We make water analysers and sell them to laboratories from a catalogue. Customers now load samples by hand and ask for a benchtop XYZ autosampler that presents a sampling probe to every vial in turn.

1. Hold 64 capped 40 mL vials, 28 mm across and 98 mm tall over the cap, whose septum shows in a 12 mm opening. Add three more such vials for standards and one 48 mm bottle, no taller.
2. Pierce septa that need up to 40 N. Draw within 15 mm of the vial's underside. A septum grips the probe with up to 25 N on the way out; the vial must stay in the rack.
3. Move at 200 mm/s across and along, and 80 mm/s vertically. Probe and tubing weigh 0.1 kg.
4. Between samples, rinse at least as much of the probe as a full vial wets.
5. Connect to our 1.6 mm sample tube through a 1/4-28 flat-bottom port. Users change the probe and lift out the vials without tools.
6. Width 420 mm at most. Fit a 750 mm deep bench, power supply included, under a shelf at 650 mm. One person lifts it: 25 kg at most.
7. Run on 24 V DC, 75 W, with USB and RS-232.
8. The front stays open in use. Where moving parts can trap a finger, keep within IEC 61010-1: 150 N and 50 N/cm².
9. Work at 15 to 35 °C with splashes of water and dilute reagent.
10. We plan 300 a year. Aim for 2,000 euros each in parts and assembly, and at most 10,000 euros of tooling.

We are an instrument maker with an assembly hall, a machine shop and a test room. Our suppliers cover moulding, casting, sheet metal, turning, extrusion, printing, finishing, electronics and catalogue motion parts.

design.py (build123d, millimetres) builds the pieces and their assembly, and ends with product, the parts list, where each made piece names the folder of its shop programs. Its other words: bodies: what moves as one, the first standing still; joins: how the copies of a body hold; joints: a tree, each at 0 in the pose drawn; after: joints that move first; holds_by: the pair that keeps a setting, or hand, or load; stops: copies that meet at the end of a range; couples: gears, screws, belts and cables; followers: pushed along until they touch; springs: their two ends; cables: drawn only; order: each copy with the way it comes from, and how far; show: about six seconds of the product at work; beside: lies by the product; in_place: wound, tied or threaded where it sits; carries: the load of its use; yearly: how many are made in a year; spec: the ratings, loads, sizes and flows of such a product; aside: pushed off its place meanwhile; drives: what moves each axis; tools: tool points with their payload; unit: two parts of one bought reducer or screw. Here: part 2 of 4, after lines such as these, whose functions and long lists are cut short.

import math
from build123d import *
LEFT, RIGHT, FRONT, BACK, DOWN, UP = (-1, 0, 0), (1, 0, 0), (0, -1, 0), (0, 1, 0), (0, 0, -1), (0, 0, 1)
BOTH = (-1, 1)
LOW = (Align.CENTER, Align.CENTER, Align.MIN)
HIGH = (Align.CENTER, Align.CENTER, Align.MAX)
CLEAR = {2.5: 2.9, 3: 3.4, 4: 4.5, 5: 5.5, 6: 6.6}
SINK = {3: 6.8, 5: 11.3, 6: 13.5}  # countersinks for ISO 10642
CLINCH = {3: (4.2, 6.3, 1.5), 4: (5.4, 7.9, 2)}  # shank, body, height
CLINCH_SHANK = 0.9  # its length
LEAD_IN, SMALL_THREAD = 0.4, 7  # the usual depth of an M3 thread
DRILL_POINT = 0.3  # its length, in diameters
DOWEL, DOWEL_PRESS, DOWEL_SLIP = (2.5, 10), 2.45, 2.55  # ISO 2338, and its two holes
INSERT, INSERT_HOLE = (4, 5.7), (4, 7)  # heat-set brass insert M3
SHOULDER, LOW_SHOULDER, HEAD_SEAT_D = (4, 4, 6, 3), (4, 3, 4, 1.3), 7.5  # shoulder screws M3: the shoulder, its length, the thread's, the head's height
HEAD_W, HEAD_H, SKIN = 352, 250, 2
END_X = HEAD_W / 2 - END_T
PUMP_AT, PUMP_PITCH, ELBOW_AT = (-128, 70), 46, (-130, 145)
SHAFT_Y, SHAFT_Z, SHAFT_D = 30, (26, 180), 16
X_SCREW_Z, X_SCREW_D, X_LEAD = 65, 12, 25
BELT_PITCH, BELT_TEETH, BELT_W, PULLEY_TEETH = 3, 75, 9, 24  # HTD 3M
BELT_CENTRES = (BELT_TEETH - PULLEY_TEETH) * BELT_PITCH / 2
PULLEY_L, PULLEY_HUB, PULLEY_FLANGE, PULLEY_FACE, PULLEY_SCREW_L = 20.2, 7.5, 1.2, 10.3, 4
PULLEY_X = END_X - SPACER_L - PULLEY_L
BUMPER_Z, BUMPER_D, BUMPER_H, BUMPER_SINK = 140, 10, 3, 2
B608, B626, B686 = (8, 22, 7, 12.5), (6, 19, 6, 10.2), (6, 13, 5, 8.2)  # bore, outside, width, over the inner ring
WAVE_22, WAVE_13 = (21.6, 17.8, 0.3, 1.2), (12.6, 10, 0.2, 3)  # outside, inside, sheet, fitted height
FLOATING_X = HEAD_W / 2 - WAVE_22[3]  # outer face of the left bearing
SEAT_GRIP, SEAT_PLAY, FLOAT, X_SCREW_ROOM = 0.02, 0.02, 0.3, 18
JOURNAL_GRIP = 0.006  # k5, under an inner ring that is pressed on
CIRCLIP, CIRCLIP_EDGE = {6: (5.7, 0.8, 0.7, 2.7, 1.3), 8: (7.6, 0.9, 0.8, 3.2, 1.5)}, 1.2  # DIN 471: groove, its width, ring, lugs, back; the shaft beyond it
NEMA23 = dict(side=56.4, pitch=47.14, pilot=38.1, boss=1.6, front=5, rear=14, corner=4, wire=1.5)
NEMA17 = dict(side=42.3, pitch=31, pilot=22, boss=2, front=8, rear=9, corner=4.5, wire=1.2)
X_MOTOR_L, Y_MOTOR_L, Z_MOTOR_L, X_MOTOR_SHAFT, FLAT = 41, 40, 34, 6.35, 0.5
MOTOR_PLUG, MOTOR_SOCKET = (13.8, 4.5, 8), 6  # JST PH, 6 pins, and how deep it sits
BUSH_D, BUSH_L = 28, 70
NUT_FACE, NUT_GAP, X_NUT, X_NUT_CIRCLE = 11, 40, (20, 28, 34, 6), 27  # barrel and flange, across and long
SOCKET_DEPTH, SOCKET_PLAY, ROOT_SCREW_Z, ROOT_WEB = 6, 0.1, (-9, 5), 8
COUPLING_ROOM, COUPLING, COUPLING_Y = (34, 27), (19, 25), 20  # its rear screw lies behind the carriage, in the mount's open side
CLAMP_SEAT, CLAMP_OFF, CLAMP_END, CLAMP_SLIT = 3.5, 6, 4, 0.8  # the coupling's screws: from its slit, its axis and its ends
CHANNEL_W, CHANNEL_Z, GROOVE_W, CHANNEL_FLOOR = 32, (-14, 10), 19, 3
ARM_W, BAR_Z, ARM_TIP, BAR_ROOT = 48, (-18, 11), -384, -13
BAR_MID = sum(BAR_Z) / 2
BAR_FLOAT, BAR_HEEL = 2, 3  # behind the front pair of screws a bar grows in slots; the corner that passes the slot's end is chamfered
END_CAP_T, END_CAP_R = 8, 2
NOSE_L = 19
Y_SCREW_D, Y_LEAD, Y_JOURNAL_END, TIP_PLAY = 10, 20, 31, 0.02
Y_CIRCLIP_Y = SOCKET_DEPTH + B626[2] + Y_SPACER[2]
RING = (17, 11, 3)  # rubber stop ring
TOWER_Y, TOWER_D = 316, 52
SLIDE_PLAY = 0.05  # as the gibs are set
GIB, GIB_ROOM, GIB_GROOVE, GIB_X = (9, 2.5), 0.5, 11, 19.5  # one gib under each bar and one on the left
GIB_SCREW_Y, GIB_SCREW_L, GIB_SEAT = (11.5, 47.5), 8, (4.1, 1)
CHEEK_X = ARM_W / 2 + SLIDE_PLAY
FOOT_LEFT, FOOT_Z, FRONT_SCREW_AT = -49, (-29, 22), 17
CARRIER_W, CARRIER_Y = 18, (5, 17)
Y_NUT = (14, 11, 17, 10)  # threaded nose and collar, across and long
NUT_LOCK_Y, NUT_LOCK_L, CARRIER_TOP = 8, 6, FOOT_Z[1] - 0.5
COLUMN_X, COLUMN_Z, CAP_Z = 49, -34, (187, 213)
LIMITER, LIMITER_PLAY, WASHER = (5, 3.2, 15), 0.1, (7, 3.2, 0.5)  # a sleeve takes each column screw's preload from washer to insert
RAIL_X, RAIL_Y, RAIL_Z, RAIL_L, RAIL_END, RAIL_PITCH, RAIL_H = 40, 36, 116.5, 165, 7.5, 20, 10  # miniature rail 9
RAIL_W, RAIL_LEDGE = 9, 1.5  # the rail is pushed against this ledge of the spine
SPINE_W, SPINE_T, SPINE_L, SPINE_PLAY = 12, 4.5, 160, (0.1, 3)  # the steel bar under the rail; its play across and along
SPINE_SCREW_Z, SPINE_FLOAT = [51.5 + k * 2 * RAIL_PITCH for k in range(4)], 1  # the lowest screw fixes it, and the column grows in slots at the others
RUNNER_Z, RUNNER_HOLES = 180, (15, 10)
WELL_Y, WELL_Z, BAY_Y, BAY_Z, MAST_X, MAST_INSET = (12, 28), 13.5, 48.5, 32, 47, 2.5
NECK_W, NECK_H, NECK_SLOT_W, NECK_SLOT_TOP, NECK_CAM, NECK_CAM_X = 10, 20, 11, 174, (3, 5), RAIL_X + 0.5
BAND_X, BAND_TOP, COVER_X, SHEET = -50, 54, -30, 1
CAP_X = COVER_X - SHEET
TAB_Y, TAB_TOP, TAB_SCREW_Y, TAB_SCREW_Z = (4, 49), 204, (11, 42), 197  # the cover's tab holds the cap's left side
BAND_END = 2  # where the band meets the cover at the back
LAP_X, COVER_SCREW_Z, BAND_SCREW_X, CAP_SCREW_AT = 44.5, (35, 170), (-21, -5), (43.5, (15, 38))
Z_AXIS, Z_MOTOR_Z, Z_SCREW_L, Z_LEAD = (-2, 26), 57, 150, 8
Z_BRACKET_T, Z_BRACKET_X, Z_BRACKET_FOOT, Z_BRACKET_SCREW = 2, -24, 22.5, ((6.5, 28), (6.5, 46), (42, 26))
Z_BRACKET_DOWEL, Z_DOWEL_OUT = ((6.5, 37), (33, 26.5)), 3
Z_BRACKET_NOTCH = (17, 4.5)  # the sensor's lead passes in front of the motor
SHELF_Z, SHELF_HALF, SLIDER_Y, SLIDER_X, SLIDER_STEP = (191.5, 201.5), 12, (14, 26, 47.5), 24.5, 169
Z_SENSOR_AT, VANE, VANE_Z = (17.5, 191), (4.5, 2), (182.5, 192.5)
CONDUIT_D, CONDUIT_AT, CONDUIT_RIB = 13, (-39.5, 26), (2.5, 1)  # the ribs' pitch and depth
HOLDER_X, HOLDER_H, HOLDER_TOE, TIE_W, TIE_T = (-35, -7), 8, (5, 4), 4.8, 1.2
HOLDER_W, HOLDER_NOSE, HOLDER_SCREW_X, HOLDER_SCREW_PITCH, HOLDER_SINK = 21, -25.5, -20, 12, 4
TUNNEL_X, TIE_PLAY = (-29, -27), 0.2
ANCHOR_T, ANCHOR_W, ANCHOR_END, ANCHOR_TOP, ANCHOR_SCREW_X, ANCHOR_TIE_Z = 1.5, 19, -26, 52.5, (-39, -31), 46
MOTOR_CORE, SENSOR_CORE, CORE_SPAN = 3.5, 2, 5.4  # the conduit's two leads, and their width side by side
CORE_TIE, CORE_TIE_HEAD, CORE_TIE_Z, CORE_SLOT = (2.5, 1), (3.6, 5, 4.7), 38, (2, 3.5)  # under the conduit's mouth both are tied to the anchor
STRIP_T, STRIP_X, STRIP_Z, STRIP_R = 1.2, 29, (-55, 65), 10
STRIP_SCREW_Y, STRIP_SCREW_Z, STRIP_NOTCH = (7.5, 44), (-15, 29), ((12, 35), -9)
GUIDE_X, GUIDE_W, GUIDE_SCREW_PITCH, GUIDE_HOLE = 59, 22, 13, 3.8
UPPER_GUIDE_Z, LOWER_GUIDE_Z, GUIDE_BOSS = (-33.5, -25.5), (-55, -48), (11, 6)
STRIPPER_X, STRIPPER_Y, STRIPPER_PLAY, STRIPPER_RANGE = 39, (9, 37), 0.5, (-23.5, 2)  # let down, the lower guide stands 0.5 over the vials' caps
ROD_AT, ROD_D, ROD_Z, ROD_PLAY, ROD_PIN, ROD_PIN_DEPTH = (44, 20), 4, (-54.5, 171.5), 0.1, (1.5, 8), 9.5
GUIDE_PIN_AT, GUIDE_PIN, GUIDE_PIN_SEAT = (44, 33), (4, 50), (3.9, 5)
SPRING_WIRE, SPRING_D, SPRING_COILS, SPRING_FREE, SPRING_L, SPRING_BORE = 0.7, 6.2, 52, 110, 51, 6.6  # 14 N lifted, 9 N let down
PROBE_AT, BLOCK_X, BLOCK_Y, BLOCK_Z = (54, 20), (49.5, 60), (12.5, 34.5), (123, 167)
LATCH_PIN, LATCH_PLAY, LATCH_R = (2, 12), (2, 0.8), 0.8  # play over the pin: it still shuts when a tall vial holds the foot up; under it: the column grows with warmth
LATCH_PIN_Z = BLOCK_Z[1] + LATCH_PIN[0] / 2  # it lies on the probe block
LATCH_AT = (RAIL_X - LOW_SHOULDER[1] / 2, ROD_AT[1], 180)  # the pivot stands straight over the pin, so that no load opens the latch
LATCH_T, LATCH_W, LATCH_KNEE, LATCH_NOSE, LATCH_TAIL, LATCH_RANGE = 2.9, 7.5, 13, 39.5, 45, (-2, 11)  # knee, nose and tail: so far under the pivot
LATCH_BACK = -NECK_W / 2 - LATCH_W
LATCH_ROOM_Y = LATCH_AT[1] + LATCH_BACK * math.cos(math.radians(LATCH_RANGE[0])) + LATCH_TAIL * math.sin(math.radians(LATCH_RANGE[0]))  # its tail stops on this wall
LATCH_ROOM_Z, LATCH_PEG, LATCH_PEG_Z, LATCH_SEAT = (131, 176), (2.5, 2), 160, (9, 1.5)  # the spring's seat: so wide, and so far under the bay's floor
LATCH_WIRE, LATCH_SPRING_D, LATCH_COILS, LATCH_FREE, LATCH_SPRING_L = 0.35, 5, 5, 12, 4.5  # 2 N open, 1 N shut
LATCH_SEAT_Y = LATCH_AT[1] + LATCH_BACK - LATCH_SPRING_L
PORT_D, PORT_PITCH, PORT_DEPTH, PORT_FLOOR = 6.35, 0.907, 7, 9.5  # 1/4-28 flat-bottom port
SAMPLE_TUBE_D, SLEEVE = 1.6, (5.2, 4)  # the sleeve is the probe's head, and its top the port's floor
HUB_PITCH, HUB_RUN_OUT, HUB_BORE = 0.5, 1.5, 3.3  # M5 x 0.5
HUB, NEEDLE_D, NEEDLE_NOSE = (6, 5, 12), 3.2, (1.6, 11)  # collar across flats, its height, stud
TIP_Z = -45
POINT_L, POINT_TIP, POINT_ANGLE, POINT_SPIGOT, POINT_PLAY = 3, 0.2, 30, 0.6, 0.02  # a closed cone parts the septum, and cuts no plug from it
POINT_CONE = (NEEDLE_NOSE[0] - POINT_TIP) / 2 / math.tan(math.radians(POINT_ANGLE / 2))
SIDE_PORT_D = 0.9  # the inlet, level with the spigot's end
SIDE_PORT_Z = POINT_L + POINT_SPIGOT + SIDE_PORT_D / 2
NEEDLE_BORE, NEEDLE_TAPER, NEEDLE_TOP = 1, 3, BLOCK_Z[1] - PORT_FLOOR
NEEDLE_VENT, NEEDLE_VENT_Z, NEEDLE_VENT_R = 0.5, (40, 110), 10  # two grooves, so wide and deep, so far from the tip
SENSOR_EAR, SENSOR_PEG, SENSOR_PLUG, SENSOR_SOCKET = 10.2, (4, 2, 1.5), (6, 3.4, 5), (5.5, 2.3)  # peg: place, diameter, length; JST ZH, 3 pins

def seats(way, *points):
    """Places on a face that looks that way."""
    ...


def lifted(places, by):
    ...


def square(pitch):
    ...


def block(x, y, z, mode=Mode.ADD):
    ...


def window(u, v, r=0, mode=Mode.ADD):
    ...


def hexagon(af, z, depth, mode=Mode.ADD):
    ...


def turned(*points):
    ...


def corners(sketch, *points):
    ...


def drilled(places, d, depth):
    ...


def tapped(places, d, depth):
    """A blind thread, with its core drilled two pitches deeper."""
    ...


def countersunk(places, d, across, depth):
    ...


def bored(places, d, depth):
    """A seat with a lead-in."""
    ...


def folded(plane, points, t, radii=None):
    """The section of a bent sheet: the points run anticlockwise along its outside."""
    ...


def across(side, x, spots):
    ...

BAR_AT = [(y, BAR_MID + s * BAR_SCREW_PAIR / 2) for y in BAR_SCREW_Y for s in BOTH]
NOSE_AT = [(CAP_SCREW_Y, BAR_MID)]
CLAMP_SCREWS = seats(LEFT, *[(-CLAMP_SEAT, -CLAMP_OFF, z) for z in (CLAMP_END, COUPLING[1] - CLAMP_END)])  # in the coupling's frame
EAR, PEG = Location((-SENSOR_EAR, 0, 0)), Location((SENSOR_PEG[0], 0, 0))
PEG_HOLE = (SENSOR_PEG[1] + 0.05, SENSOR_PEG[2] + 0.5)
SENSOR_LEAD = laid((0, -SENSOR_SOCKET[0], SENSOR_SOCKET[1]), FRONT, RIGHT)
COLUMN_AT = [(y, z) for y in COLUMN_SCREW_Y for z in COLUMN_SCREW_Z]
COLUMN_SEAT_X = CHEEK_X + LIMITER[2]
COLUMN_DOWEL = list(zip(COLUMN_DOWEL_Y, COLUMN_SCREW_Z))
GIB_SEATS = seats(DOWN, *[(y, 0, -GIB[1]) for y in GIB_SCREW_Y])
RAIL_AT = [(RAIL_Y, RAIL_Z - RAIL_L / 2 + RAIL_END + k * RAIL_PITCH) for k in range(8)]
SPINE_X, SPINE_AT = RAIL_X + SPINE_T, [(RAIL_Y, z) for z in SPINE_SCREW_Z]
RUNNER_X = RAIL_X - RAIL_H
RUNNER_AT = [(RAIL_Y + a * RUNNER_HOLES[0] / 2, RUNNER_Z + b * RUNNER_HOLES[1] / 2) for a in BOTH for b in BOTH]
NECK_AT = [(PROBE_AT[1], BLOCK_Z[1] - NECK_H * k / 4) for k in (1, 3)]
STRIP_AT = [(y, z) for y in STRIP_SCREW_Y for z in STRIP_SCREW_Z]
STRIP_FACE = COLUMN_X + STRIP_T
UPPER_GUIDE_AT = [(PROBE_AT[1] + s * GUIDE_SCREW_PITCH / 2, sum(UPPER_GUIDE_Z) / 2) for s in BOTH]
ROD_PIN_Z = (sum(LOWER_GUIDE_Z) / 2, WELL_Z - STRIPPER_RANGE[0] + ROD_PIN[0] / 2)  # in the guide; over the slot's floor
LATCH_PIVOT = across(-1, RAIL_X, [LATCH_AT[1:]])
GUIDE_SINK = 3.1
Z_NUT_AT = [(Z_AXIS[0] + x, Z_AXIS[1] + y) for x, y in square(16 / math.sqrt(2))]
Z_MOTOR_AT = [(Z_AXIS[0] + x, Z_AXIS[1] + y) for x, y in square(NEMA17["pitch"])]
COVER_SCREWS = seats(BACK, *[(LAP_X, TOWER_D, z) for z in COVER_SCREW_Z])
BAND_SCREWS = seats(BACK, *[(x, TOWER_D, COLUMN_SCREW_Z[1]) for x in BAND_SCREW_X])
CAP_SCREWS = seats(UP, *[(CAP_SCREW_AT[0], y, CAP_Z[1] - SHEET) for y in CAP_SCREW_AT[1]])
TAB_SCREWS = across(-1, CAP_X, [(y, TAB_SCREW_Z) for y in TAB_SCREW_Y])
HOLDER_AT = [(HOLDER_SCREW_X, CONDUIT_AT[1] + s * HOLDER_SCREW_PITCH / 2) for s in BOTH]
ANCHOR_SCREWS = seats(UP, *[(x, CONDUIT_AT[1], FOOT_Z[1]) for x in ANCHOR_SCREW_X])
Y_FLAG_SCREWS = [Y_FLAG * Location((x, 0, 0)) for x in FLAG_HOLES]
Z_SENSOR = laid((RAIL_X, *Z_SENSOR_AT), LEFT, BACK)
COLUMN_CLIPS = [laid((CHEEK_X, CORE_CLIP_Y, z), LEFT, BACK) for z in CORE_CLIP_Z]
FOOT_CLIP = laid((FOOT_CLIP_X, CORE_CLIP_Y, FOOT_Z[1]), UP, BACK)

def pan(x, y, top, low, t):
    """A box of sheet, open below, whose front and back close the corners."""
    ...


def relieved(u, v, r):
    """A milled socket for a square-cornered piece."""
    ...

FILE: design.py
def make_slide_bar():
    """Its inner face lies on x = 0, its front end on y = 0. The screws' shoulders seat on the channel, so that the plastic bears no preload."""
    thick, half = (ARM_W - CHANNEL_W) / 2, (BAR_Z[1] - BAR_Z[0]) / 2
    spots = [(y - ARM_TIP, z - BAR_MID) for y, z in BAR_AT]
    with BuildPart() as bar:
        block((0, thick), (0, BAR_ROOT - ARM_TIP), (-half, half))
        chamfer(bar.edges().filter_by(Axis.Z).group_by(Axis.X)[-1].sort_by(Axis.Y)[-1], BAR_HEEL)
        chamfer(bar.edges().filter_by(Axis.Y).group_by(Axis.X)[-1], 1)
        for wide, deep in ((SHOULDER[0], thick), (HEAD_SEAT_D, thick - SHOULDER[1])):
            drilled(across(1, thick, spots[:2]), wide, deep)
            with BuildSketch(Plane.YZ.offset(thick)):
                with Locations(*spots[2:]):
                    SlotCenterToCenter(BAR_FLOAT, wide)
            extrude(amount=-deep, mode=Mode.SUBTRACT)
        drilled(across(1, thick, [(y - ARM_TIP, z - BAR_MID) for y, z in NOSE_AT]), 6, thick)  # the end cap's screw passes, head and all
    return bar.part


def make_end_cap():
    """The face that meets the arm lies on y = 0."""
    nose = GROOVE_W / 2 - 0.05
    with BuildPart() as cap:
        with BuildSketch(Plane.XZ):
            window((-ARM_W / 2, ARM_W / 2), BAR_Z, END_CAP_R + 0.5)
        extrude(amount=END_CAP_T)
        fillet(cap.edges().group_by(Axis.Y)[0], END_CAP_R)
        with BuildSketch(Plane.XZ):
            window((-nose, nose), (CHANNEL_Z[0] + CHANNEL_FLOOR + 0.05, CHANNEL_Z[1] - 1), 1)
        extrude(amount=-NOSE_L)
        bored(seats(BACK, (0, NOSE_L, 0)), B686[1] + SEAT_PLAY, B686[2] + WAVE_13[3])
        drilled(across(1, nose, [(y - ARM_TIP, z) for y, z in NOSE_AT]), 3, 2 * nose)
    return cap.part


def make_stop_ring():
    with BuildPart() as ring:
        Cylinder(RING[0] / 2, RING[2], align=LOW)
        Hole(RING[1] / 2)
    return ring.part


# ---------------------------------------------------------------- tower
def make_tower_foot():
    """It slides on the bars' tops, and the column on the right bar's side; gibs take up the play."""
    half, back = CARRIER_W / 2 + 0.05, GIB[1] + GIB_ROOM
    with BuildPart() as foot:
        block((FOOT_LEFT, CHEEK_X), (0, TOWER_D), FOOT_Z)
        block((-CHEEK_X - GIB_ROOM, CHEEK_X), (0, TOWER_D), (BAR_Z[0] - SLIDE_PLAY - back, BAR_Z[1] + SLIDE_PLAY), Mode.SUBTRACT)
        block((-CHEEK_X - back, 0), (0, TOWER_D), [BAR_MID + s * GIB_GROOVE / 2 for s in BOTH], Mode.SUBTRACT)
        with BuildSketch():
            relieved((-half, half), (CARRIER_Y[0], CARRIER_Y[1] + 0.1), 2.5)
        extrude(amount=FOOT_Z[1], mode=Mode.SUBTRACT)
        countersunk(seats(FRONT, (0, 0, FRONT_SCREW_AT)), CLEAR[3], SINK[3], CARRIER_Y[0])
        drilled(seats(DOWN, *[(s * GIB_X, y, FOOT_Z[0]) for s in BOTH for y in GIB_SCREW_Y]), 4, GIB_SCREW_L)
        side_screws = across(-1, FOOT_LEFT, [(y, BAR_MID) for y in GIB_SCREW_Y])
        drilled(side_screws, 4, -FOOT_LEFT)
        drilled(side_screws, CLEAR[4], -FOOT_LEFT - CHEEK_X - back - GIB_SCREW_L)
        drilled(across(1, CHEEK_X, COLUMN_AT), *INSERT_HOLE)
        drilled(across(1, CHEEK_X, COLUMN_DOWEL), DOWEL_PRESS, DOWEL[1] / 2)
        tapped(BAND_SCREWS + ANCHOR_SCREWS + [FOOT_CLIP], 3, 8)
    return foot.part


def make_gib():
    """Its sliding face lies on z = 0; the set screws' tips stand in its seats and carry it along."""
    wide, thick = GIB
    with BuildPart() as gib:
        block((0, TOWER_D), (-wide / 2, wide / 2), (-thick, 0))
        drilled(GIB_SEATS, *GIB_SEAT)
    return gib.part


def make_nut_carrier():
    with BuildPart() as carrier:
        with BuildSketch(Plane.XZ):
            Circle(CARRIER_W / 2)
            window((-CARRIER_W / 2, CARRIER_W / 2), (0, CARRIER_TOP))
        extrude(amount=CARRIER_Y[0] - CARRIER_Y[1])
        drilled(seats(FRONT, (0, 0, 0)), Y_NUT[0], CARRIER_Y[1])  # M14 x 1
        drilled(seats(FRONT, (0, 0, FRONT_SCREW_AT)), 3, NUT_LOCK_Y)
        drilled(seats(UP, (0, NUT_LOCK_Y, CARRIER_TOP)), 3, CARRIER_TOP)  # a set screw keeps the nut from unscrewing
        drilled(seats(UP, (0, NUT_LOCK_Y, CARRIER_TOP)), CLEAR[3], CARRIER_TOP - Y_NUT[0] / 2 - NUT_LOCK_L - 1)
    return carrier.part


def make_tower_column():
    top, spring_seat = CAP_Z[1] - SHEET, LOWER_GUIDE_Z[1] + SPRING_L - DRILL_POINT * (SPRING_BORE - SPRING_D)
    with BuildPart() as column:
        block((CHEEK_X, COLUMN_X), (0, TOWER_D), (COLUMN_Z, CAP_Z[0]))
        with BuildSketch(Plane.YZ.offset(RAIL_X)):  # room for the slider and the latch
            window(WELL_Y, (WELL_Z, top), 3.5)
            window((WELL_Y[0], BAY_Y), (BAY_Z, top), 3.5)
            window((LATCH_ROOM_Y, WELL_Y[1]), LATCH_ROOM_Z, 3.5)
        extrude(amount=-RAIL_X, mode=Mode.SUBTRACT)
        with BuildSketch(Plane.YZ.offset(RAIL_X + LATCH_SEAT[1])):  # the latch spring's seat
            window((LATCH_SEAT_Y, ROD_AT[1]), [LATCH_PEG_Z + s * LATCH_SEAT[0] / 2 for s in BOTH], 2)
        extrude(amount=-RAIL_X, mode=Mode.SUBTRACT)
        block((RAIL_X, MAST_X), (MAST_INSET, TOWER_D - MAST_INSET), (CAP_Z[0], top))  # carries the cap and the sensor
        with BuildSketch(Plane.YZ.offset(RAIL_X)):
            window((PROBE_AT[1] - NECK_SLOT_W / 2, PROBE_AT[1] + NECK_SLOT_W / 2), (WELL_Z, NECK_SLOT_TOP), 3.5)
        extrude(amount=COLUMN_X, mode=Mode.SUBTRACT)
        with BuildSketch(Plane.YZ.offset(RAIL_X)):  # the spine's bed
            with Locations((RAIL_Y, RAIL_Z)):
                RectangleRounded(SPINE_W + 2 * SPINE_PLAY[0], SPINE_L + 2 * SPINE_PLAY[1], 3.2)
        extrude(amount=SPINE_T, mode=Mode.SUBTRACT)
        for wide, deep in ((LOW_SHOULDER[0], COLUMN_X - SPINE_X), (HEAD_SEAT_D, COLUMN_X - SPINE_X - LOW_SHOULDER[1])):
            drilled(across(1, COLUMN_X, SPINE_AT[:1]), wide, deep)
            with BuildSketch(Plane.YZ.offset(COLUMN_X)):
                with Locations(*SPINE_AT[1:]):
                    SlotCenterToCenter(SPINE_FLOAT, wide, rotation=90)
            extrude(amount=-deep, mode=Mode.SUBTRACT)
        drilled(across(1, COLUMN_X, COLUMN_AT), LIMITER[0] + LIMITER_PLAY, COLUMN_X)
        drilled(across(1, COLUMN_X, COLUMN_AT), HEAD_SEAT_D, COLUMN_X - COLUMN_SEAT_X)
        drilled(across(-1, CHEEK_X, Z_BRACKET_SCREW) + LATCH_PIVOT, *INSERT_HOLE)
        drilled([Z_SENSOR * EAR], 3, COLUMN_X - RAIL_X)
        drilled([Z_SENSOR * PEG], *PEG_HOLE)
        drilled(across(-1, CHEEK_X, COLUMN_DOWEL), DOWEL_SLIP, DOWEL[1] / 2 + 0.5)
        drilled(across(-1, CHEEK_X, Z_BRACKET_DOWEL), DOWEL_PRESS, DOWEL[1] - Z_DOWEL_OUT)
        drilled(seats(DOWN, (*ROD_AT, COLUMN_Z)), ROD_D + ROD_PLAY, WELL_Z - COLUMN_Z + 1)  # the lower guide's rod, spring and pin
        drilled(seats(DOWN, (*ROD_AT, COLUMN_Z)), SPRING_BORE, spring_seat - COLUMN_Z)
        with Locations((*ROD_AT, spring_seat)):  # the drill's point centres the spring
            Cone(SPRING_BORE / 2, 0, DRILL_POINT * SPRING_BORE, align=LOW, mode=Mode.SUBTRACT)
        bored(seats(DOWN, (*GUIDE_PIN_AT, COLUMN_Z)), GUIDE_PIN[0] + ROD_PLAY, LOWER_GUIDE_Z[1] + GUIDE_PIN[1] - COLUMN_Z)
        tapped(COLUMN_CLIPS, 3, 8)
        tapped(across(1, COLUMN_X, STRIP_AT), 3, 8)
        tapped(across(1, COLUMN_X, UPPER_GUIDE_AT), 2.5, 6)
        tapped(COVER_SCREWS + CAP_SCREWS + Y_FLAG_SCREWS, 3, 8)
    return column.part


def make_rail_spine():
    """Steel like the rail, which is screwed hard to it. Shoulder screws hold it in the column without preload, so that the acetal is free to grow."""
    with BuildPart() as spine:
        with BuildSketch(Plane.YZ.offset(SPINE_X)):
            with Locations((RAIL_Y, RAIL_Z)):
                Rectangle(SPINE_W, SPINE_L)
        extrude(amount=-SPINE_T - RAIL_LEDGE)
        block((0, RAIL_X), (0, RAIL_Y + RAIL_W / 2), (0, CAP_Z[1]), Mode.SUBTRACT)
        drilled(across(-1, RAIL_X, RAIL_AT + SPINE_AT), 3, SPINE_T)
    return spine.part


def bent_z_bracket():
    top = Z_MOTOR_Z + Z_BRACKET_T
    with BuildPart() as bracket:
        extrude(folded(Plane.XZ.offset(-2), [(CHEEK_X, Z_BRACKET_FOOT), (CHEEK_X, top), (Z_BRACKET_X, top)], Z_BRACKET_T), amount=TOWER_D - 4, dir=BACK)
        with BuildSketch(Plane.XY.offset(top)):
            window((2 * Z_BRACKET_X, Z_BRACKET_NOTCH[0]), (0, Z_BRACKET_NOTCH[1]), 1)
        extrude(amount=-Z_BRACKET_T, mode=Mode.SUBTRACT)
        drilled(seats(UP, (*Z_AXIS, top)), NEMA17["pilot"] + 0.3, Z_BRACKET_T)
        drilled(seats(UP, *[(x, y, top) for x, y in Z_MOTOR_AT]) + across(1, CHEEK_X, Z_BRACKET_SCREW), CLEAR[3], Z_BRACKET_T)
    return bracket.part


def make_z_motor_bracket():
    with BuildPart() as bracket:
        add(bent_z_bracket())
        drilled(across(1, CHEEK_X, Z_BRACKET_DOWEL), DOWEL_SLIP, Z_BRACKET_T)  # after bending: they stand the screw parallel to the rail
    return bracket.part


def make_z_slider():
    front, waist, back = SLIDER_Y
    with BuildPart() as slider:
        with BuildSketch(Plane.YZ.offset(SLIDER_X)) as plate:
            window((front, waist), (BLOCK_Z[1] - NECK_H, SHELF_Z[1]))
            window((front, back), (SLIDER_STEP, SHELF_Z[1]))
            fillet(corners(plate, (waist, SLIDER_STEP)), 3.5)
        extrude(amount=RUNNER_X - SLIDER_X)
        block((Z_AXIS[0] - SHELF_HALF, SLIDER_X), (front, Z_AXIS[1] + SHELF_HALF), SHELF_Z)
        block((RUNNER_X, RUNNER_X + VANE[0]), [Z_SENSOR_AT[0] + s * VANE[1] / 2 for s in BOTH], VANE_Z)  # vane for the home sensor
        drilled(seats(UP, (*Z_AXIS, SHELF_Z[1])), 10.4, SHELF_Z[1] - SHELF_Z[0])
        drilled(seats(UP, *[(x, y, SHELF_Z[1]) for x, y in Z_NUT_AT]), 3, SHELF_Z[1] - SHELF_Z[0])
        countersunk(across(-1, SLIDER_X, RUNNER_AT + NECK_AT), CLEAR[3], SINK[3], RUNNER_X - SLIDER_X)
    return slider.part


def make_probe_block():
    x, y = PROBE_AT
    with BuildPart() as holder:
        with BuildSketch(Plane.XY.offset(BLOCK_Z[0])) as plan:
            window(BLOCK_X, BLOCK_Y)
            chamfer(plan.vertices().group_by(Axis.X)[-1], 1)
        extrude(amount=BLOCK_Z[1] - BLOCK_Z[0])
        block((RUNNER_X, BLOCK_X[0]), (y - NECK_W / 2, y + NECK_W / 2), (BLOCK_Z[1] - NECK_H, BLOCK_Z[1]))
        with BuildSketch(Plane.YZ.offset(RUNNER_X)):  # the cam that opens the latch
            with Locations((y - NECK_W / 2, BLOCK_Z[1])):
                Polygon((0, 0), (0, -NECK_CAM[1]), (NECK_CAM[0], 0), align=None)
        extrude(amount=NECK_CAM_X - RUNNER_X, mode=Mode.SUBTRACT)
        tapped(across(-1, RUNNER_X, NECK_AT), 3, 8)
        drilled(seats(UP, (x, y, BLOCK_Z[1])), PORT_D, PORT_DEPTH + 1)
        drilled(seats(UP, (x, y, BLOCK_Z[1])), PORT_D - 0.85, PORT_FLOOR + SLEEVE[1])  # the probe drops in from above, and its head stops here
        drilled(seats(UP, (x, y, BLOCK_Z[1])), HUB_BORE, BLOCK_Z[1] - BLOCK_Z[0])
        drilled(seats(UP, (*ROD_AT, BLOCK_Z[1])), ROD_D + 0.6, NECK_H)
        drilled(seats(DOWN, (x, y, BLOCK_Z[0])), CLEAR[5], HUB_RUN_OUT)
        drilled(seats(DOWN, (x, y, BLOCK_Z[0])), 5, HUB[2] + 1.5)
        drilled(seats(DOWN, (x, y, BLOCK_Z[0])), 5 - HUB_PITCH, HUB[2] + 3)
    return holder.part


def make_probe_hub():
    """A bush that steadies the probe under the block."""
    flats, high, stud = HUB
    with BuildPart() as hub:
        hexagon(flats, 0, -high)
        Cylinder(5 / 2, stud, align=LOW)  # M5 x 0.5
        chamfer(hub.edges().group_by(Axis.Z)[-1], 0.3)
        Hole(HUB_BORE / 2)
    return hub.part


def make_probe_sleeve():
    with BuildPart() as sleeve:
        Cylinder(SLEEVE[0] / 2, SLEEVE[1], align=HIGH)
        Hole(HUB_BORE / 2)
    return sleeve.part


def make_probe_needle():
    """One thick-walled tube that draws through a port in its side; z = 0 is the tip of its point."""
    (nose, long), length, (low, high) = NEEDLE_NOSE, NEEDLE_TOP - TIP_Z, NEEDLE_VENT_Z
    with BuildPart() as needle:
        turned((0, POINT_L), (nose / 2, POINT_L), (nose / 2, long), (NEEDLE_D / 2, long + NEEDLE_TAPER), (NEEDLE_D / 2, length), (0, length))
        drilled(seats(UP, (0, 0, length)), NEEDLE_BORE, length)
        drilled(seats(BACK, (0, nose / 2, SIDE_PORT_Z)), SIDE_PORT_D, nose / 2)
        with BuildSketch(Plane.XZ):  # air passes the septum in these grooves, which the rinse water reaches
            with Locations(*[(s * (NEEDLE_D / 2 - NEEDLE_VENT + NEEDLE_VENT_R), (low + high) / 2) for s in BOTH]):
                SlotCenterToCenter(high - low, 2 * NEEDLE_VENT_R, rotation=90)
        extrude(amount=-NEEDLE_VENT, mode=Mode.SUBTRACT)
    return needle.part


def make_probe_point():
    """It plugs the needle's nose. The weld goes through to the spigot's end and leaves no crevice; cone and seam are then ground as one."""
    r, spigot = NEEDLE_NOSE[0] / 2, (NEEDLE_BORE - POINT_PLAY) / 2
    with BuildPart() as point:
        turned((0, 0), (POINT_TIP / 2, 0), (r, POINT_CONE), (r, POINT_L), (spigot, POINT_L), (spigot, POINT_L + POINT_SPIGOT), (0, POINT_L + POINT_SPIGOT))
    return point.part


def make_guide_strip():
    front = -2 * STRIP_T
    with BuildPart() as strip:
        extrude(folded(Plane.XY.offset(STRIP_Z[0]), [(STRIP_X, front), (STRIP_FACE, front), (STRIP_FACE, TOWER_D - 2)], STRIP_T), amount=STRIP_Z[1] - STRIP_Z[0], dir=UP)
        fillet(strip.edges().filter_by(Axis.Y).group_by(Axis.X)[0].sort_by(Axis.Z)[-1], STRIP_R)
        with BuildSketch(Plane.YZ.offset(COLUMN_X)):  # the probe block comes down here
            window(STRIP_NOTCH[0], (STRIP_NOTCH[1], STRIP_Z[1] + 5), 2)
            window((STRIPPER_Y[0] - STRIPPER_PLAY, STRIPPER_Y[1] + STRIPPER_PLAY), (STRIP_Z[0] - 5, LOWER_GUIDE_Z[1] + STRIPPER_RANGE[1]), STRIPPER_PLAY)  # and the lower guide up here
        extrude(amount=STRIP_T, mode=Mode.SUBTRACT)
        drilled(across(1, STRIP_FACE, STRIP_AT), CLEAR[3], STRIP_T)
        drilled(across(1, STRIP_FACE, UPPER_GUIDE_AT), CLEAR[2.5], STRIP_T)
    return strip.part


def guide(left, y, z):
    with BuildPart() as body:
        with BuildSketch(Plane.XY.offset(z[0])) as plan:
            window((left, GUIDE_X), y)
            fillet(plan.vertices().group_by(Axis.X)[-1], 1)
        extrude(amount=z[1] - z[0])
    return body.part


def make_upper_guide():
    with BuildPart() as upper:
        add(guide(STRIP_FACE, [PROBE_AT[1] + s * GUIDE_W / 2 for s in BOTH], UPPER_GUIDE_Z))
        bored(seats(UP, (*PROBE_AT, UPPER_GUIDE_Z[1])), GUIDE_HOLE, UPPER_GUIDE_Z[1] - UPPER_GUIDE_Z[0])
        drilled(across(1, GUIDE_X, UPPER_GUIDE_AT), CLEAR[2.5], GUIDE_X - STRIP_FACE)
        drilled(across(1, GUIDE_X, UPPER_GUIDE_AT), 5, GUIDE_SINK)
    return upper.part

def make_lower_guide():
    """The stripper foot: its spring brings it down with the probe, and the latch holds it over the vial until the point is out of the septum."""
    (wide, high), (low, top) = GUIDE_BOSS, LOWER_GUIDE_Z
    with BuildPart() as lower:
        add(guide(STRIPPER_X, STRIPPER_Y, LOWER_GUIDE_Z))
        with BuildSketch(Plane.XY.offset(top)):
            window((STRIP_FACE + STRIPPER_PLAY, GUIDE_X), (PROBE_AT[1] - wide / 2, PROBE_AT[1] + wide / 2), 4)
        extrude(amount=high)
        bored(seats(UP, (*PROBE_AT, top + high)), GUIDE_HOLE, top + high - low)
        drilled(seats(UP, (*ROD_AT, top)), ROD_D, top - low)
        drilled(seats(UP, (*GUIDE_PIN_AT, top)), *GUIDE_PIN_SEAT)
        drilled(across(-1, STRIPPER_X, [(ROD_AT[1], ROD_PIN_Z[0])]), ROD_PIN[0], ROD_PIN_DEPTH)
    return lower.part


def make_lifter_rod():
    with BuildPart() as rod:
        with Locations((0, 0, ROD_Z[0])):
            Cylinder(ROD_D / 2, ROD_Z[1] - ROD_Z[0], align=LOW)
        chamfer(rod.edges().group_by(Axis.Z)[-1], LEAD_IN)
        drilled(across(1, ROD_D / 2, [(0, z) for z in ROD_PIN_Z]), ROD_PIN[0], ROD_D)
        drilled(across(1, ROD_D / 2, [(0, LATCH_PIN_Z)]), LATCH_PIN[0], ROD_D)
    return rod.part


def make_stripper_spring():
    with BuildPart() as spring:
        Cylinder(SPRING_D / 2, SPRING_L, align=LOW)
        Hole(SPRING_D / 2 - SPRING_WIRE)
    return spring.part


def make_stripper_latch():
    """It hangs from the origin, held open by the probe block's neck. When the neck has gone down past it, its notch swings over the lifter rod's pin;
    the neck, rising, meets its ramp when the point is 2 above the cap, and has opened it before it picks the pin up. Shut, it bears the 40 N of a septum."""
    face, knee, (long, wide) = -NECK_W / 2, (LATCH_BACK + LATCH_W / 2, -LATCH_KNEE), LATCH_PEG
    pin, peg, (over, under) = LATCH_PIN_Z + STRIPPER_RANGE[0] - LATCH_AT[2], LATCH_PEG_Z - LATCH_AT[2], LATCH_PLAY
    r = LATCH_PIN[0] / 2
    with BuildPart() as latch:
        with BuildSketch(Plane.YZ) as outline:
            SlotCenterPoint((knee[0] / 2, knee[1] / 2), knee, LATCH_W)
            Polygon((LATCH_BACK, -LATCH_TAIL), (face, -LATCH_NOSE), (face, -LATCH_KNEE), (LATCH_BACK, -LATCH_KNEE), align=None)
            window((LATCH_BACK - long, face), (peg - wide / 2, peg + wide / 2))  # the spring's peg
            fillet(corners(outline, (face, -LATCH_NOSE)), 2)
            fillet(corners(outline, *[(LATCH_BACK, peg + s * wide / 2) for s in BOTH]), LATCH_R)
            with Locations(Rotation(0, 0, -LATCH_RANGE[1])):  # shut, the notch's end lies on the pin, and its flat upper flank stands square over it
                window((-r, LATCH_W), (pin - r - under, pin + r + over), LATCH_R, Mode.SUBTRACT)
            fillet(corners(outline, (face, pin - r - under)), 0.5)  # the neck's lower edge rides over this lip
            Circle(LOW_SHOULDER[0] / 2, mode=Mode.SUBTRACT)
        extrude(amount=LATCH_T / 2, both=True)
    return latch.part


def make_latch_spring():
    with BuildPart() as spring:
        Cylinder(LATCH_SPRING_D / 2, LATCH_SPRING_L, align=LOW)
        Hole(LATCH_SPRING_D / 2 - LATCH_WIRE)
    return spring.part


def make_tower_cover():
    back = TOWER_D + SHEET
    with BuildPart() as cover:
        extrude(folded(Plane.XY.offset(BAND_TOP), [(COLUMN_X, back), (COVER_X, back), (COVER_X, 0), (CHEEK_X, 0)], SHEET), amount=CAP_Z[0] - BAND_TOP, dir=UP)
        block((BAND_END + 0.3, COLUMN_X), (TOWER_D, back), (FOOT_Z[1], BAND_TOP))  # closes the back beside the band
        block((COVER_X, COVER_X + SHEET), TAB_Y, (CAP_Z[0], TAB_TOP))
        drilled(lifted(COVER_SCREWS, SHEET), CLEAR[3], SHEET)
        drilled(lifted(TAB_SCREWS, -SHEET), CLINCH[3][0], SHEET)
    return cover.part


def make_foot_band():
    back, (x, y) = TOWER_D + SHEET, CONDUIT_AT
    with BuildPart() as band:
        extrude(folded(Plane.XY.offset(FOOT_Z[1]), [(BAND_END, back), (BAND_X, back), (BAND_X, 0), (CHEEK_X, 0)], SHEET), amount=BAND_TOP - FOOT_Z[1], dir=UP)
        block((BAND_X, BAND_X + 2 * SHEET + 0.3), (0, back), (BAND_TOP - 2 * SHEET, BAND_TOP), Mode.SUBTRACT)  # corner reliefs
        extrude(folded(Plane.XZ.offset(-2 * SHEET), [(COVER_X - 0.2, BAND_TOP), (BAND_X, BAND_TOP), (BAND_X, FOOT_Z[1])], SHEET), amount=back - 4 * SHEET, dir=BACK)
        with BuildSketch(Plane.XY.offset(BAND_TOP)):  # the conduit enters here
            with Locations((x + CONDUIT_D, y)):
                SlotCenterToCenter(2 * CONDUIT_D, CONDUIT_D + 0.4)
        extrude(amount=-SHEET, mode=Mode.SUBTRACT)
        block((BAND_SCREW_X[0] - 7, BAND_SCREW_X[1] + 7), (TOWER_D, back), (BAR_Z[1] + 0.5, FOOT_Z[1]))  # lap on the foot's back
        drilled(lifted(BAND_SCREWS, SHEET), CLEAR[3], SHEET)
    return band.part


def make_tower_cap():
    with BuildPart() as cap:
        pan((CAP_X, COLUMN_X), (0, TOWER_D + SHEET), CAP_Z[1], CAP_Z[0], SHEET)
        drilled(lifted(CAP_SCREWS, SHEET) + TAB_SCREWS, CLEAR[3], SHEET)
        drilled(seats(UP, *[(x, y, CAP_Z[1]) for x, y in HOLDER_AT]), CLINCH[3][0], SHEET)
    return cap.part


def make_conduit_holder():
    """The tie draws the conduit into its saddle, and is shut in between its tunnel and the cap."""
    (left, right), y = HOLDER_X, CONDUIT_AT[1]
    with BuildPart() as holder:
        with BuildSketch() as plan:
            window((HOLDER_NOSE, right), (y - HOLDER_W / 2, y + HOLDER_W / 2), 1)
            window((left, HOLDER_SCREW_X), (y - CONDUIT_D / 2, y + CONDUIT_D / 2))
            fillet(corners(plan, *[(HOLDER_NOSE, y + s * CONDUIT_D / 2) for s in BOTH]), 2.2)
            with Locations(CONDUIT_AT):
                Circle(CONDUIT_D / 2, mode=Mode.SUBTRACT)
        extrude(amount=HOLDER_H)
        block((right - HOLDER_TOE[0], right), (0, TOWER_D), (HOLDER_TOE[1], HOLDER_H), Mode.SUBTRACT)
        block(TUNNEL_X, (0, TOWER_D), (0, TIE_W + 2 * TIE_PLAY), Mode.SUBTRACT)
        screws = seats(UP, *[(u, v, HOLDER_H) for u, v in HOLDER_AT])
        drilled(screws, CLEAR[3], HOLDER_H)
        drilled(screws, 6.2, HOLDER_SINK)
    return holder.part


def make_conduit_anchor():
    """The conduit's end is tied to its leg between two notches, and the leads that leave it through two slots."""
    x, y = CONDUIT_AT[0] - CONDUIT_D / 2 - ANCHOR_T, CONDUIT_AT[1]
    with BuildPart() as anchor:
        extrude(folded(Plane.XZ.offset(-y), [(x, ANCHOR_TOP), (x, FOOT_Z[1]), (ANCHOR_END, FOOT_Z[1])], ANCHOR_T), amount=ANCHOR_W / 2, both=True)
        for s in BOTH:
            block((x, x + ANCHOR_T), (y + s * CONDUIT_D / 2, y + s * ANCHOR_W), (ANCHOR_TIE_Z - TIE_PLAY, ANCHOR_TIE_Z + TIE_W + TIE_PLAY), Mode.SUBTRACT)
            block((x, x + ANCHOR_T), (y + s * CORE_SPAN / 2, y + s * (CORE_SPAN / 2 + CORE_SLOT[0])), [CORE_TIE_Z + k * CORE_SLOT[1] / 2 for k in BOTH], Mode.SUBTRACT)
        drilled(lifted(ANCHOR_SCREWS, ANCHOR_T), CLEAR[3], ANCHOR_T)
    return anchor.part


# ---------------------------------------------------------------- bought parts
def shank(d, length):
    return (0, -length), (0.38 * d, -length), (d / 2, 0.12 * d - length)


def make_cap_screw(d, length):  # ISO 4762
    across_head, key = {2.5: (4.5, 2), 3: (5.5, 2.5), 4: (7, 3), 5: (8.5, 4), 6: (10, 5)}[d]
    with BuildPart() as screw:
        turned(*shank(d, length), (d / 2, 0), (across_head / 2, 0), (across_head / 2, 0.9 * d), (across_head / 2 - 0.1 * d, d), (0, d))
        hexagon(key, d, -0.55 * d, Mode.SUBTRACT)
    return screw.part


def make_button_screw(d, length):  # ISO 7380
    across_head, high, key = {3: (5.7, 1.65, 2), 4: (7.6, 2.2, 2.5)}[d]
    with BuildPart() as screw:
        with BuildSketch(Plane.XZ):
            with BuildLine():
                Polyline((0.4 * d + 0.2, high), (0, high), *shank(d, length), (d / 2, 0), (across_head / 2, 0), (across_head / 2, 0.15 * high))
                RadiusArc((across_head / 2, 0.15 * high), (0.4 * d + 0.2, high), -d)
            make_face()
        revolve(axis=Axis.Z)
        hexagon(key, high, -0.7 * high, Mode.SUBTRACT)
    return screw.part


def make_sunk_screw(d, length):  # ISO 10642
    with BuildPart() as screw:
        turned(*shank(d, length), (d / 2, -0.62 * d), (1.12 * d, 0), (0, 0))
        hexagon({3: 2, 5: 3, 6: 4}[d], 0, -0.4 * d, Mode.SUBTRACT)
    return screw.part


def make_set_screw(d, length):  # ISO 4026
    with BuildPart() as screw:
        turned(*shank(d, length), (d / 2, 0), (0, 0))
        hexagon(d / 2, 0, -d / 2, Mode.SUBTRACT)
    return screw.part


def make_shoulder_screw(d, long, stud, head):
    """Its shoulder seats on z = 0."""
    top = long + head
    with BuildPart() as screw:
        turned(*shank(3, stud), (3 / 2, 0), (d / 2 - 0.02, 0), (d / 2 - 0.02, long), (3.5, long), (3.5, top - 0.3), (3.2, top), (0, top))
        hexagon(2, top, -1.5, Mode.SUBTRACT)
    return screw.part


def make_pin_nut():  # ISO 4032 M3
    with BuildPart() as nut:
        hexagon(5.5, 0, 2.4)
        Hole(3 / 2)
    return nut.part


def make_dowel(d, length):  # ISO 2338
    with BuildPart() as dowel:
        Cylinder(d / 2, length, align=LOW)
        chamfer(dowel.edges().filter_by(GeomType.CIRCLE), d / 10)
    return dowel.part


def make_spring_pin(d, length):  # ISO 8752
    with BuildPart() as pin:
        Cylinder(d / 2, length, align=HIGH)
        chamfer(pin.edges().filter_by(GeomType.CIRCLE), 0.15)
        Hole(0.3 * d)
        block((-0.09, 0.09), (-d, 0), (-length, 0), Mode.SUBTRACT)
    return pin.part


def make_clinch_nut(d):
    neck, body, high = CLINCH[d]
    with BuildPart() as nut:
        turned((d / 2, -CLINCH_SHANK), (neck / 2, -CLINCH_SHANK), (neck / 2, 0), (body / 2, 0), (body / 2, high), (d / 2, high))
    return nut.part


def make_insert():
    with BuildPart() as bush:
        Cylinder(INSERT[0] / 2, INSERT[1], align=HIGH)
        Hole(3 / 2)
    return bush.part


def make_ring(outside, inside, high):
    with BuildPart() as ring:
        Cylinder(outside / 2, high, align=LOW)
        Hole(inside / 2)
    return ring.part


def make_outer_ring(size):
    with BuildPart() as ring:
        add(make_ring(size[1], size[3] + 0.1, size[2]))
        chamfer([e for e in ring.edges().filter_by(GeomType.CIRCLE) if e.radius > size[1] / 2 - 0.1], 0.3)
    return ring.part


def make_inner_ring(size):
    return make_ring(size[3], size[0], size[2])


def make_wave_washer(size):
    outside, inside, sheet, high = size
    wave, turns = (high - sheet) / 2, [math.radians(10 * k) for k in range(36)]
    rims = [Edge.make_spline([(d / 2 * math.cos(a), d / 2 * math.sin(a), wave + wave * math.cos(3 * a)) for a in turns], periodic=True) for d in (inside, outside)]
    with BuildPart() as washer:
        extrude(Face.make_surface_from_curves(*rims), amount=sheet, dir=UP)
    return washer.part


def make_wave_spring(size):
    outside, inside, _, high = size
    return make_ring(outside, inside, high)


def make_rubber_foot():
    with BuildPart() as foot:
        turned((2.15, 0), (2.15, 2.8), (4.5, 2.8), (4.5, 10), (7.5, 10), (8.6, 9), (10, 0))
    return foot.part


def make_bumper():
    with BuildPart() as bumper:
        Cone(0.42 * BUMPER_D, BUMPER_D / 2, BUMPER_H, align=HIGH)
    return bumper.part


def make_y_buffer():
    with BuildPart() as buffer:
        turned(*shank(4, 13), (2, 0), (7.5, 0), (6.4, 14), (5.5, 15), (0, 15))
    return buffer.part


def make_ball_bush():
    with BuildPart() as bush:
        add(make_ring(BUSH_D, SHAFT_D + 0.04, BUSH_L))
        chamfer([e for e in bush.edges().filter_by(GeomType.CIRCLE) if e.radius > SHAFT_D / 2 + 1], 0.5)
        drilled(seats(UP, (0, 0, BUSH_L)) + seats(DOWN, (0, 0, 0)), 23, 0.8)  # end seals
        for z in (8.5, BUSH_L - 10.1):  # ring grooves
            add(make_ring(BUSH_D + 1, BUSH_D - 1, 1.6).moved(Location((0, 0, z))), mode=Mode.SUBTRACT)
    return bush.part


def motor_section(size, top, tall):
    with BuildPart() as section:
        with Locations((0, 0, top)):
            Box(size["side"], size["side"], tall, align=HIGH)
        chamfer(section.edges().filter_by(Axis.Z), size["corner"])
        if size is NEMA23 and top < 0:  # room for the screws' heads
            with BuildSketch(Plane.XY.offset(top)):
                with PolarLocations(size["pitch"] / math.sqrt(2) + 5, 4, 45):
                    SlotCenterToCenter(10, 9.6)
            extrude(amount=-tall, mode=Mode.SUBTRACT)
    return section.part


def make_motor_caps(size, length, shaft, plug=False):
    side, wire = size["side"], size["wire"]
    with BuildPart() as caps:
        add(motor_section(size, 0, size["front"]))
        add(motor_section(size, size["rear"] - length, size["rear"]))
        Cylinder(size["pilot"] / 2, size["boss"], align=LOW)
        drilled(seats(UP, (0, 0, size["boss"])), shaft + 0.2, size["boss"] + size["front"] - 1)
        drilled(seats(UP, *[(x, y, 0) for x, y in square(size["pitch"])]), *((5.1, 5) if size is NEMA23 else (3, 4.5)))
        if size is NEMA17:  # the case screws' heads lie in these
            drilled(seats(DOWN, *[(x, y, -length) for x, y in square(size["pitch"])]), (side - size["pitch"]) / 2, 1.2)
        with Locations((0, -side / 2, 0.6 * size["rear"] - length)):  # where the leads come out
            Box(*((16, 2 * MOTOR_SOCKET, 5) if plug else (4 * wire + 1.5, 4, wire + 1.5)), mode=Mode.SUBTRACT)
        if plug:
            with Locations(*seats(FRONT, *[(2 * k - 5, 3.5 - side / 2, 0.6 * size["rear"] - length) for k in range(6)])):
                Cylinder(0.3, 5.5)
        else:
            drilled(seats(UP, (0, 0, size["boss"])), 1.8 * shaft, 0.6)
    return caps.part


def make_motor_plug():
    with BuildPart() as plug:
        Box(*MOTOR_PLUG, align=LOW)
        drilled(seats(DOWN, *[(2 * k - 5, 0, 0) for k in range(6)]), 0.6, MOTOR_SOCKET)
    return plug.part


def make_motor_stator(size, length):
    return motor_section(size, -size["front"], length - size["front"] - size["rear"])


def make_motor_shaft(size, d, length, flat=0):
    with BuildPart() as shaft:
        turned((0, 1.2 - size["front"]), (d / 2, 1.2 - size["front"]), (d / 2, length - 0.5), (d / 2 - 0.5, length), (0, length))
        if flat:
            block((-d, d), (d / 2 - FLAT, d), (length - flat, length), Mode.SUBTRACT)
    return shaft.part


def make_pulley(bore):
    over_teeth, depth = 22.16, 1.28
    with BuildSketch() as groove:
        Polygon((0.3, 1), (-depth, 0.92), (-depth, -0.92), (0.3, -1), align=None)
        fillet(groove.vertices().sort_by(Axis.X)[:2], 0.88)
    with BuildPart() as pulley:
        Cylinder(16 / 2, PULLEY_HUB, align=LOW)
        with Locations((0, 0, PULLEY_HUB), (0, 0, PULLEY_L - PULLEY_FLANGE)):
            Cylinder(26 / 2, PULLEY_FLANGE, align=LOW)
        with BuildSketch(Plane.XY.offset(PULLEY_HUB + PULLEY_FLANGE)):
            Circle(over_teeth / 2)
            with PolarLocations(over_teeth / 2, PULLEY_TEETH):
                add(groove.sketch, mode=Mode.SUBTRACT)
        extrude(amount=PULLEY_FACE)
        Hole(bore / 2)
        drilled(seats(RIGHT, (8, 0, PULLEY_HUB / 2)) + seats(BACK, (0, 8, PULLEY_HUB / 2)), 4, 6)
    return pulley.part


def make_belt():
    r, run = PULLEY_TEETH * BELT_PITCH / (2 * math.pi), BELT_CENTRES
    tooth = [(-1.1, 0.381), (-0.877, 0.934), (-0.653, 1.325), (-0.354, 1.529), (0.354, 1.529), (0.653, 1.325), (0.877, 0.934), (1.1, 0.381)]  # along, and inside the pitch line

    def point(s, inside):
        back, s = divmod(s, run + math.pi * r)
        a = max(s - run, 0) / r
        x, y = min(s, run) - run / 2 + (r - inside) * math.sin(a), (r - inside) * math.cos(a)
        return (run / 2 - x, -y) if back else (run / 2 + x, y)

    with BuildPart() as belt:
        with BuildSketch():
            with Locations((run / 2, 0)):
                SlotCenterToCenter(run, 2 * (r + 0.8))
            Polygon(*[point((k + 0.5) * BELT_PITCH + u, h) for k in range(BELT_TEETH) for u, h in tooth][::-1], align=None, mode=Mode.SUBTRACT)
        extrude(amount=BELT_W / 2, both=True)
    return belt.part


def make_x_screw():
    groove, slot = CIRCLIP[B608[0]][:2]
    seat, left, r, tight = END_X + B608[2], B608[2] - FLOATING_X, X_SCREW_D / 2, (B608[0] + JOURNAL_GRIP) / 2
    end = seat + slot + CIRCLIP_EDGE
    with BuildPart() as screw:
        turned((0, -FLOATING_X), (3.5, -FLOATING_X), (tight, 0.5 - FLOATING_X), (tight, left), (r, left), (r, PULLEY_X), (4, PULLEY_X),
               (4, seat), (groove / 2, seat), (groove / 2, seat + slot), (4, seat + slot), (4, end - 0.4), (3.6, end), (0, end))
        block((-4, 4), (4 - FLAT, r), (PULLEY_X + 1, PULLEY_X + PULLEY_HUB), Mode.SUBTRACT)
    return screw.part


def make_circlip(d):  # DIN 471
    groove, _, thick, lug, back = CIRCLIP[d]
    inner = groove / 2
    with BuildPart() as ring:
        with BuildSketch():
            with Locations((0, 0.2 * back)):
                Circle(inner + 0.8 * back)
            window((-3.3, 3.3), (-inner - lug, -0.6 * inner))
            Circle(inner + lug, mode=Mode.INTERSECT)
            Circle(inner, mode=Mode.SUBTRACT)
            window((-0.9, 0.9), (-2 * inner, 0), mode=Mode.SUBTRACT)
            with Locations(*[(s * 2.1, -inner - lug / 2) for s in BOTH]):
                Circle(0.6, mode=Mode.SUBTRACT)  # for the pliers
        extrude(amount=thick)
    return ring.part


def make_x_nut():
    barrel, long, flange, thick = X_NUT
    with BuildPart() as nut:
        Cylinder((barrel - 0.1) / 2, long, align=HIGH)
        Cylinder(flange / 2, thick, align=LOW)
        Hole(X_SCREW_D / 2 + 0.05)
        drilled(seats(UP, *[(x, y, thick) for x, y in square(X_NUT_CIRCLE / math.sqrt(2))]), CLEAR[3], thick)
    return nut.part


def make_y_screw():
    front, back, r, tip = ARM_TIP + NOSE_L, SOCKET_DEPTH, Y_SCREW_D / 2, (B686[0] - TIP_PLAY) / 2  # the tip's bearing slides on, and off with the end cap
    (groove, slot), tight, behind = CIRCLIP[B626[0]][:2], (B626[0] + JOURNAL_GRIP) / 2, back + B626[2]  # the root's is pressed on, between the shoulder and a spacer and circlip
    with BuildPart() as screw:
        turned((0, front - B686[2]), (2.6, front - B686[2]), (tip, front - B686[2] + 0.4), (tip, front), (4, front), (4, front + 2), (r, front + 3), (r, back - 3), (4, back - 2), (4, back),
               (tight, back), (tight, behind), (3, behind + LEAD_IN), (3, Y_CIRCLIP_Y), (groove / 2, Y_CIRCLIP_Y), (groove / 2, Y_CIRCLIP_Y + slot), (3, Y_CIRCLIP_Y + slot),
               (3, Y_JOURNAL_END - 0.4), (2.6, Y_JOURNAL_END), (0, Y_JOURNAL_END))
    return screw.part


def make_y_nut():
    nose, long, collar, thick = Y_NUT
    with BuildPart() as nut:
        Cylinder(nose / 2, long, align=HIGH)
        Cylinder(collar / 2, thick, align=LOW)
        Hole(Y_SCREW_D / 2 + 0.05)
    return nut.part


def make_coupling():
    d, long = COUPLING
    with BuildPart() as coupling:
        turned((3, 0), (d / 2, 0), (d / 2, long), (2.5, long), (2.5, long / 2), (3, long / 2))
        for k in range(-2, 3):  # the beam's cuts
            add(make_ring(d + 1, d - 5, 0.6).moved(Location((0, 0, long / 2 + 1.8 * k - 0.3))), mode=Mode.SUBTRACT)
        for z in ((0, 2 * CLAMP_END), (long - 2 * CLAMP_END, long)):
            block((-CLAMP_SLIT / 2, CLAMP_SLIT / 2), (-d, 0), z, Mode.SUBTRACT)
        drilled(lifted(CLAMP_SCREWS, d), 4.7, d)
        drilled(CLAMP_SCREWS, CLEAR[2.5], CLAMP_SEAT)
        drilled(CLAMP_SCREWS, 2.5, d)
    return coupling.part


def make_z_nut():
    """Its flange seats on z = 0."""
    with BuildPart() as nut:
        turned((4.05, -10), (5.1, -10), (5.1, 0), (11, 0), (11, 3.5), (5.1, 3.5), (5.1, 5), (4.05, 5))
        drilled(seats(UP, *[(x - Z_AXIS[0], y - Z_AXIS[1], 3.5) for x, y in Z_NUT_AT]), 3.5, 3.5)
    return nut.part


def rail_section(play):
    w, n, h = RAIL_W / 2 + play, 3.7 + play, 6.5
    half = [(w, -play), (w, 0.45 * h), (n, 0.58 * h), (n, 0.68 * h), (w, 0.8 * h), (w, h + play)]
    with BuildSketch(Plane.YZ) as section:
        Polygon(*half, *[(-y, z) for y, z in half[::-1]], align=None)
    return section.sketch


def make_z_rail():
    with BuildPart() as rail:
        extrude(rail_section(0), amount=RAIL_L / 2, both=True)
        holes = seats(UP, *[(z - RAIL_Z, 0, 6.5) for _, z in RAIL_AT])
        drilled(holes, 3.5, 6.5)
        drilled(holes, 6, 3.5)
    return rail.part


def make_z_runner():
    with BuildPart() as runner:
        block((-9.45, 9.45), (-10, 10), (2, RAIL_H))
        block((-14.45, 14.45), (-9.7, 9.7), (2, RAIL_H - 0.4))  # end caps with seals
        extrude(rail_section(0.1), amount=15, both=True, mode=Mode.SUBTRACT)
        drilled(seats(UP, *[(z - RUNNER_Z, y - RAIL_Y, RAIL_H) for y, z in RUNNER_AT]), 3, 3)
    return runner.part


def make_home_sensor():
    with BuildPart() as sensor:
        block((-6.7, 6.7), (-3, 3), (0, 9.5))
        block((-2.5, 2.5), (-3, 3), (2.5, 9.5), Mode.SUBTRACT)
        block((-SENSOR_EAR - 3, 0), (-3, 3), (0, 2.5))
        drilled([EAR * Location((0, 0, 2.5))], 3.2, 2.5)
        with Locations(PEG):
            Cylinder(SENSOR_PEG[1] / 2, SENSOR_PEG[2], align=HIGH)
        block((-3.75, 3.75), (-SENSOR_SOCKET[0], 0), (0, 2.5))
        block((-3.75, 3.75), (-SENSOR_SOCKET[0] - 3, 1 - SENSOR_SOCKET[0]), (0, 2 * SENSOR_SOCKET[1]))
        add(make_sensor_plug().moved(SENSOR_LEAD), mode=Mode.SUBTRACT)
    return sensor.part


def make_sensor_plug():
    with BuildPart() as plug:
        Box(*SENSOR_PLUG, align=LOW)
        chamfer(plug.edges().filter_by(Axis.Z).group_by(Axis.Y)[-1], 0.8)  # its key
    return plug.part


def make_probe_fitting():
    """Its ferrule seals the analyser's tube on the probe's head and clamps that down: the sample touches no acetal."""
    bore = SAMPLE_TUBE_D / 2 + 0.02
    with BuildPart() as fitting:
        turned((bore, -PORT_FLOOR), (2.5, -PORT_FLOOR), (2.5, -PORT_DEPTH), (PORT_D / 2, -PORT_DEPTH), (PORT_D / 2, 1), (3.5, 1), (4, 3), (4, 13), (3.4, 14), (bore, 14))
        with Locations((0, 0, 4)):
            with PolarLocations(4.2, 12):
                Cylinder(0.5, 10, align=LOW, mode=Mode.SUBTRACT)  # grip
    return fitting.part


def make_cup_elbow():
    """Its taper thread seals, with PTFE tape, before the shoulder meets the cup."""
    with BuildPart() as elbow:
        turned((0, -3.5), (2.5, -3.5), (2.5, 1), (4, 1), (4, 4), (5, 4.5), (5, 9), (4.3, 10), (0, 10))
        with Locations(*seats(RIGHT, (0, 0, 6.5))):
            Cylinder(3.4 / 2, 13, align=LOW)
            Cylinder(2 / 2, 13, align=LOW, mode=Mode.SUBTRACT)
        drilled(seats(DOWN, (0, 0, -3.5)), 2.4, 11)
    return elbow.part


PUMP_TAILS = [(x, -30, z) for z in (10, 22) for x in (-14, 14)]  # feed out and in, drain out and in


def make_pump_head():
    with BuildPart() as pump:
        with BuildSketch():
            RectangleRounded(56, 56, 5)
            with Locations(*square(PUMP_PITCH)):
                Circle(CLEAR[3] / 2, mode=Mode.SUBTRACT)
        extrude(amount=3)
        with BuildSketch(Plane.XY.offset(3)):
            Circle(23)
            window((-18, 18), (-22, 0), 2)
        extrude(amount=26)
        chamfer(pump.edges().group_by(Axis.Z)[-1], 1)
        drilled(seats(UP, (0, 0, 29)), 20, 1)
        with Locations(*seats(FRONT, *PUMP_TAILS)):
            Cylinder(3.4 / 2, 9, align=HIGH)
            Hole(2 / 2, 12)
    return pump.part


def make_pump_motor():
    with BuildPart() as motor:
        turned((0, 0), (0, -52), (5, -52), (5, -50), (16, -50), (16, -22), (18.5, -22), (18.5, 0))
    return motor.part


LAMP_L, LAMP_TAG_X, LAMP_PLUG = 20, 2.5, (14, 12)


def lamp_tags(thick, mode):
    for s, wide in zip(BOTH, (2, 2.8)):  # unlike, so that the plug goes on one way
        block([s * LAMP_TAG_X + k * thick / 2 for k in BOTH], (-wide / 2, wide / 2), (-LAMP_L - 6, -LAMP_L), mode)


def make_lamp_bezel():
    with BuildPart() as bezel:
        turned((0, -LAMP_L), (8, -LAMP_L), (8, 0), (9, 0), (9, 0.9), (8.4, 1.5), (4.5, 1.5), (4.5, 0), (0, 0))
        lamp_tags(0.5, Mode.ADD)
    return bezel.part


def make_lamp_plug():
    with BuildPart() as plug:
        with Locations((0, 0, -LAMP_L)):
            Cylinder(LAMP_PLUG[0] / 2, LAMP_PLUG[1], align=HIGH)
        lamp_tags(0.45, Mode.SUBTRACT)  # its contacts pinch the tags
    return plug.part


def make_lamp_lens():
    with BuildPart() as lens:
        Cylinder(4.45, 1.5, align=LOW)
        fillet(lens.edges().group_by(Axis.Z)[-1], 0.5)
    return lens.part


def make_panel_nut(d, af, high):
    with BuildPart() as nut:
        hexagon(af, -SKIN, -high)
        Hole(d / 2 + 0.02)
    return nut.part


def make_inlet():
    with BuildPart() as inlet:
        turned((0, -14), (6, -14), (6, 0), (6.9, 0), (6.9, 1.5), (6.4, 2), (2.8, 2), (2.8, -8), (0, -8))
        for y in (0, -4):  # solder tags
            block((-1.1, 1.1), (y - 0.2, y + 0.2), (-18.5, -14))
    return inlet.part


def make_supply_plug():
    with BuildPart() as plug:
        turned((0, -7.5), (2.75, -7.5), (2.75, 2), (5.5, 2), (5.5, 22), (3.5, 24), (2.8, 34), (0, 34))
    return plug.part


SUPPLY_AT, SUPPLY = (-105, 585, 0), (150, 60, 34)


def make_desk_supply():
    with BuildPart() as supply:
        Box(*SUPPLY, align=LOW)
        fillet(supply.edges(), 4)
        block((SUPPLY[0] / 2 - 16, SUPPLY[0] / 2), (-12.5, 12.5), (8.5, 25.5), Mode.SUBTRACT)  # IEC C14 inlet
    return supply.part
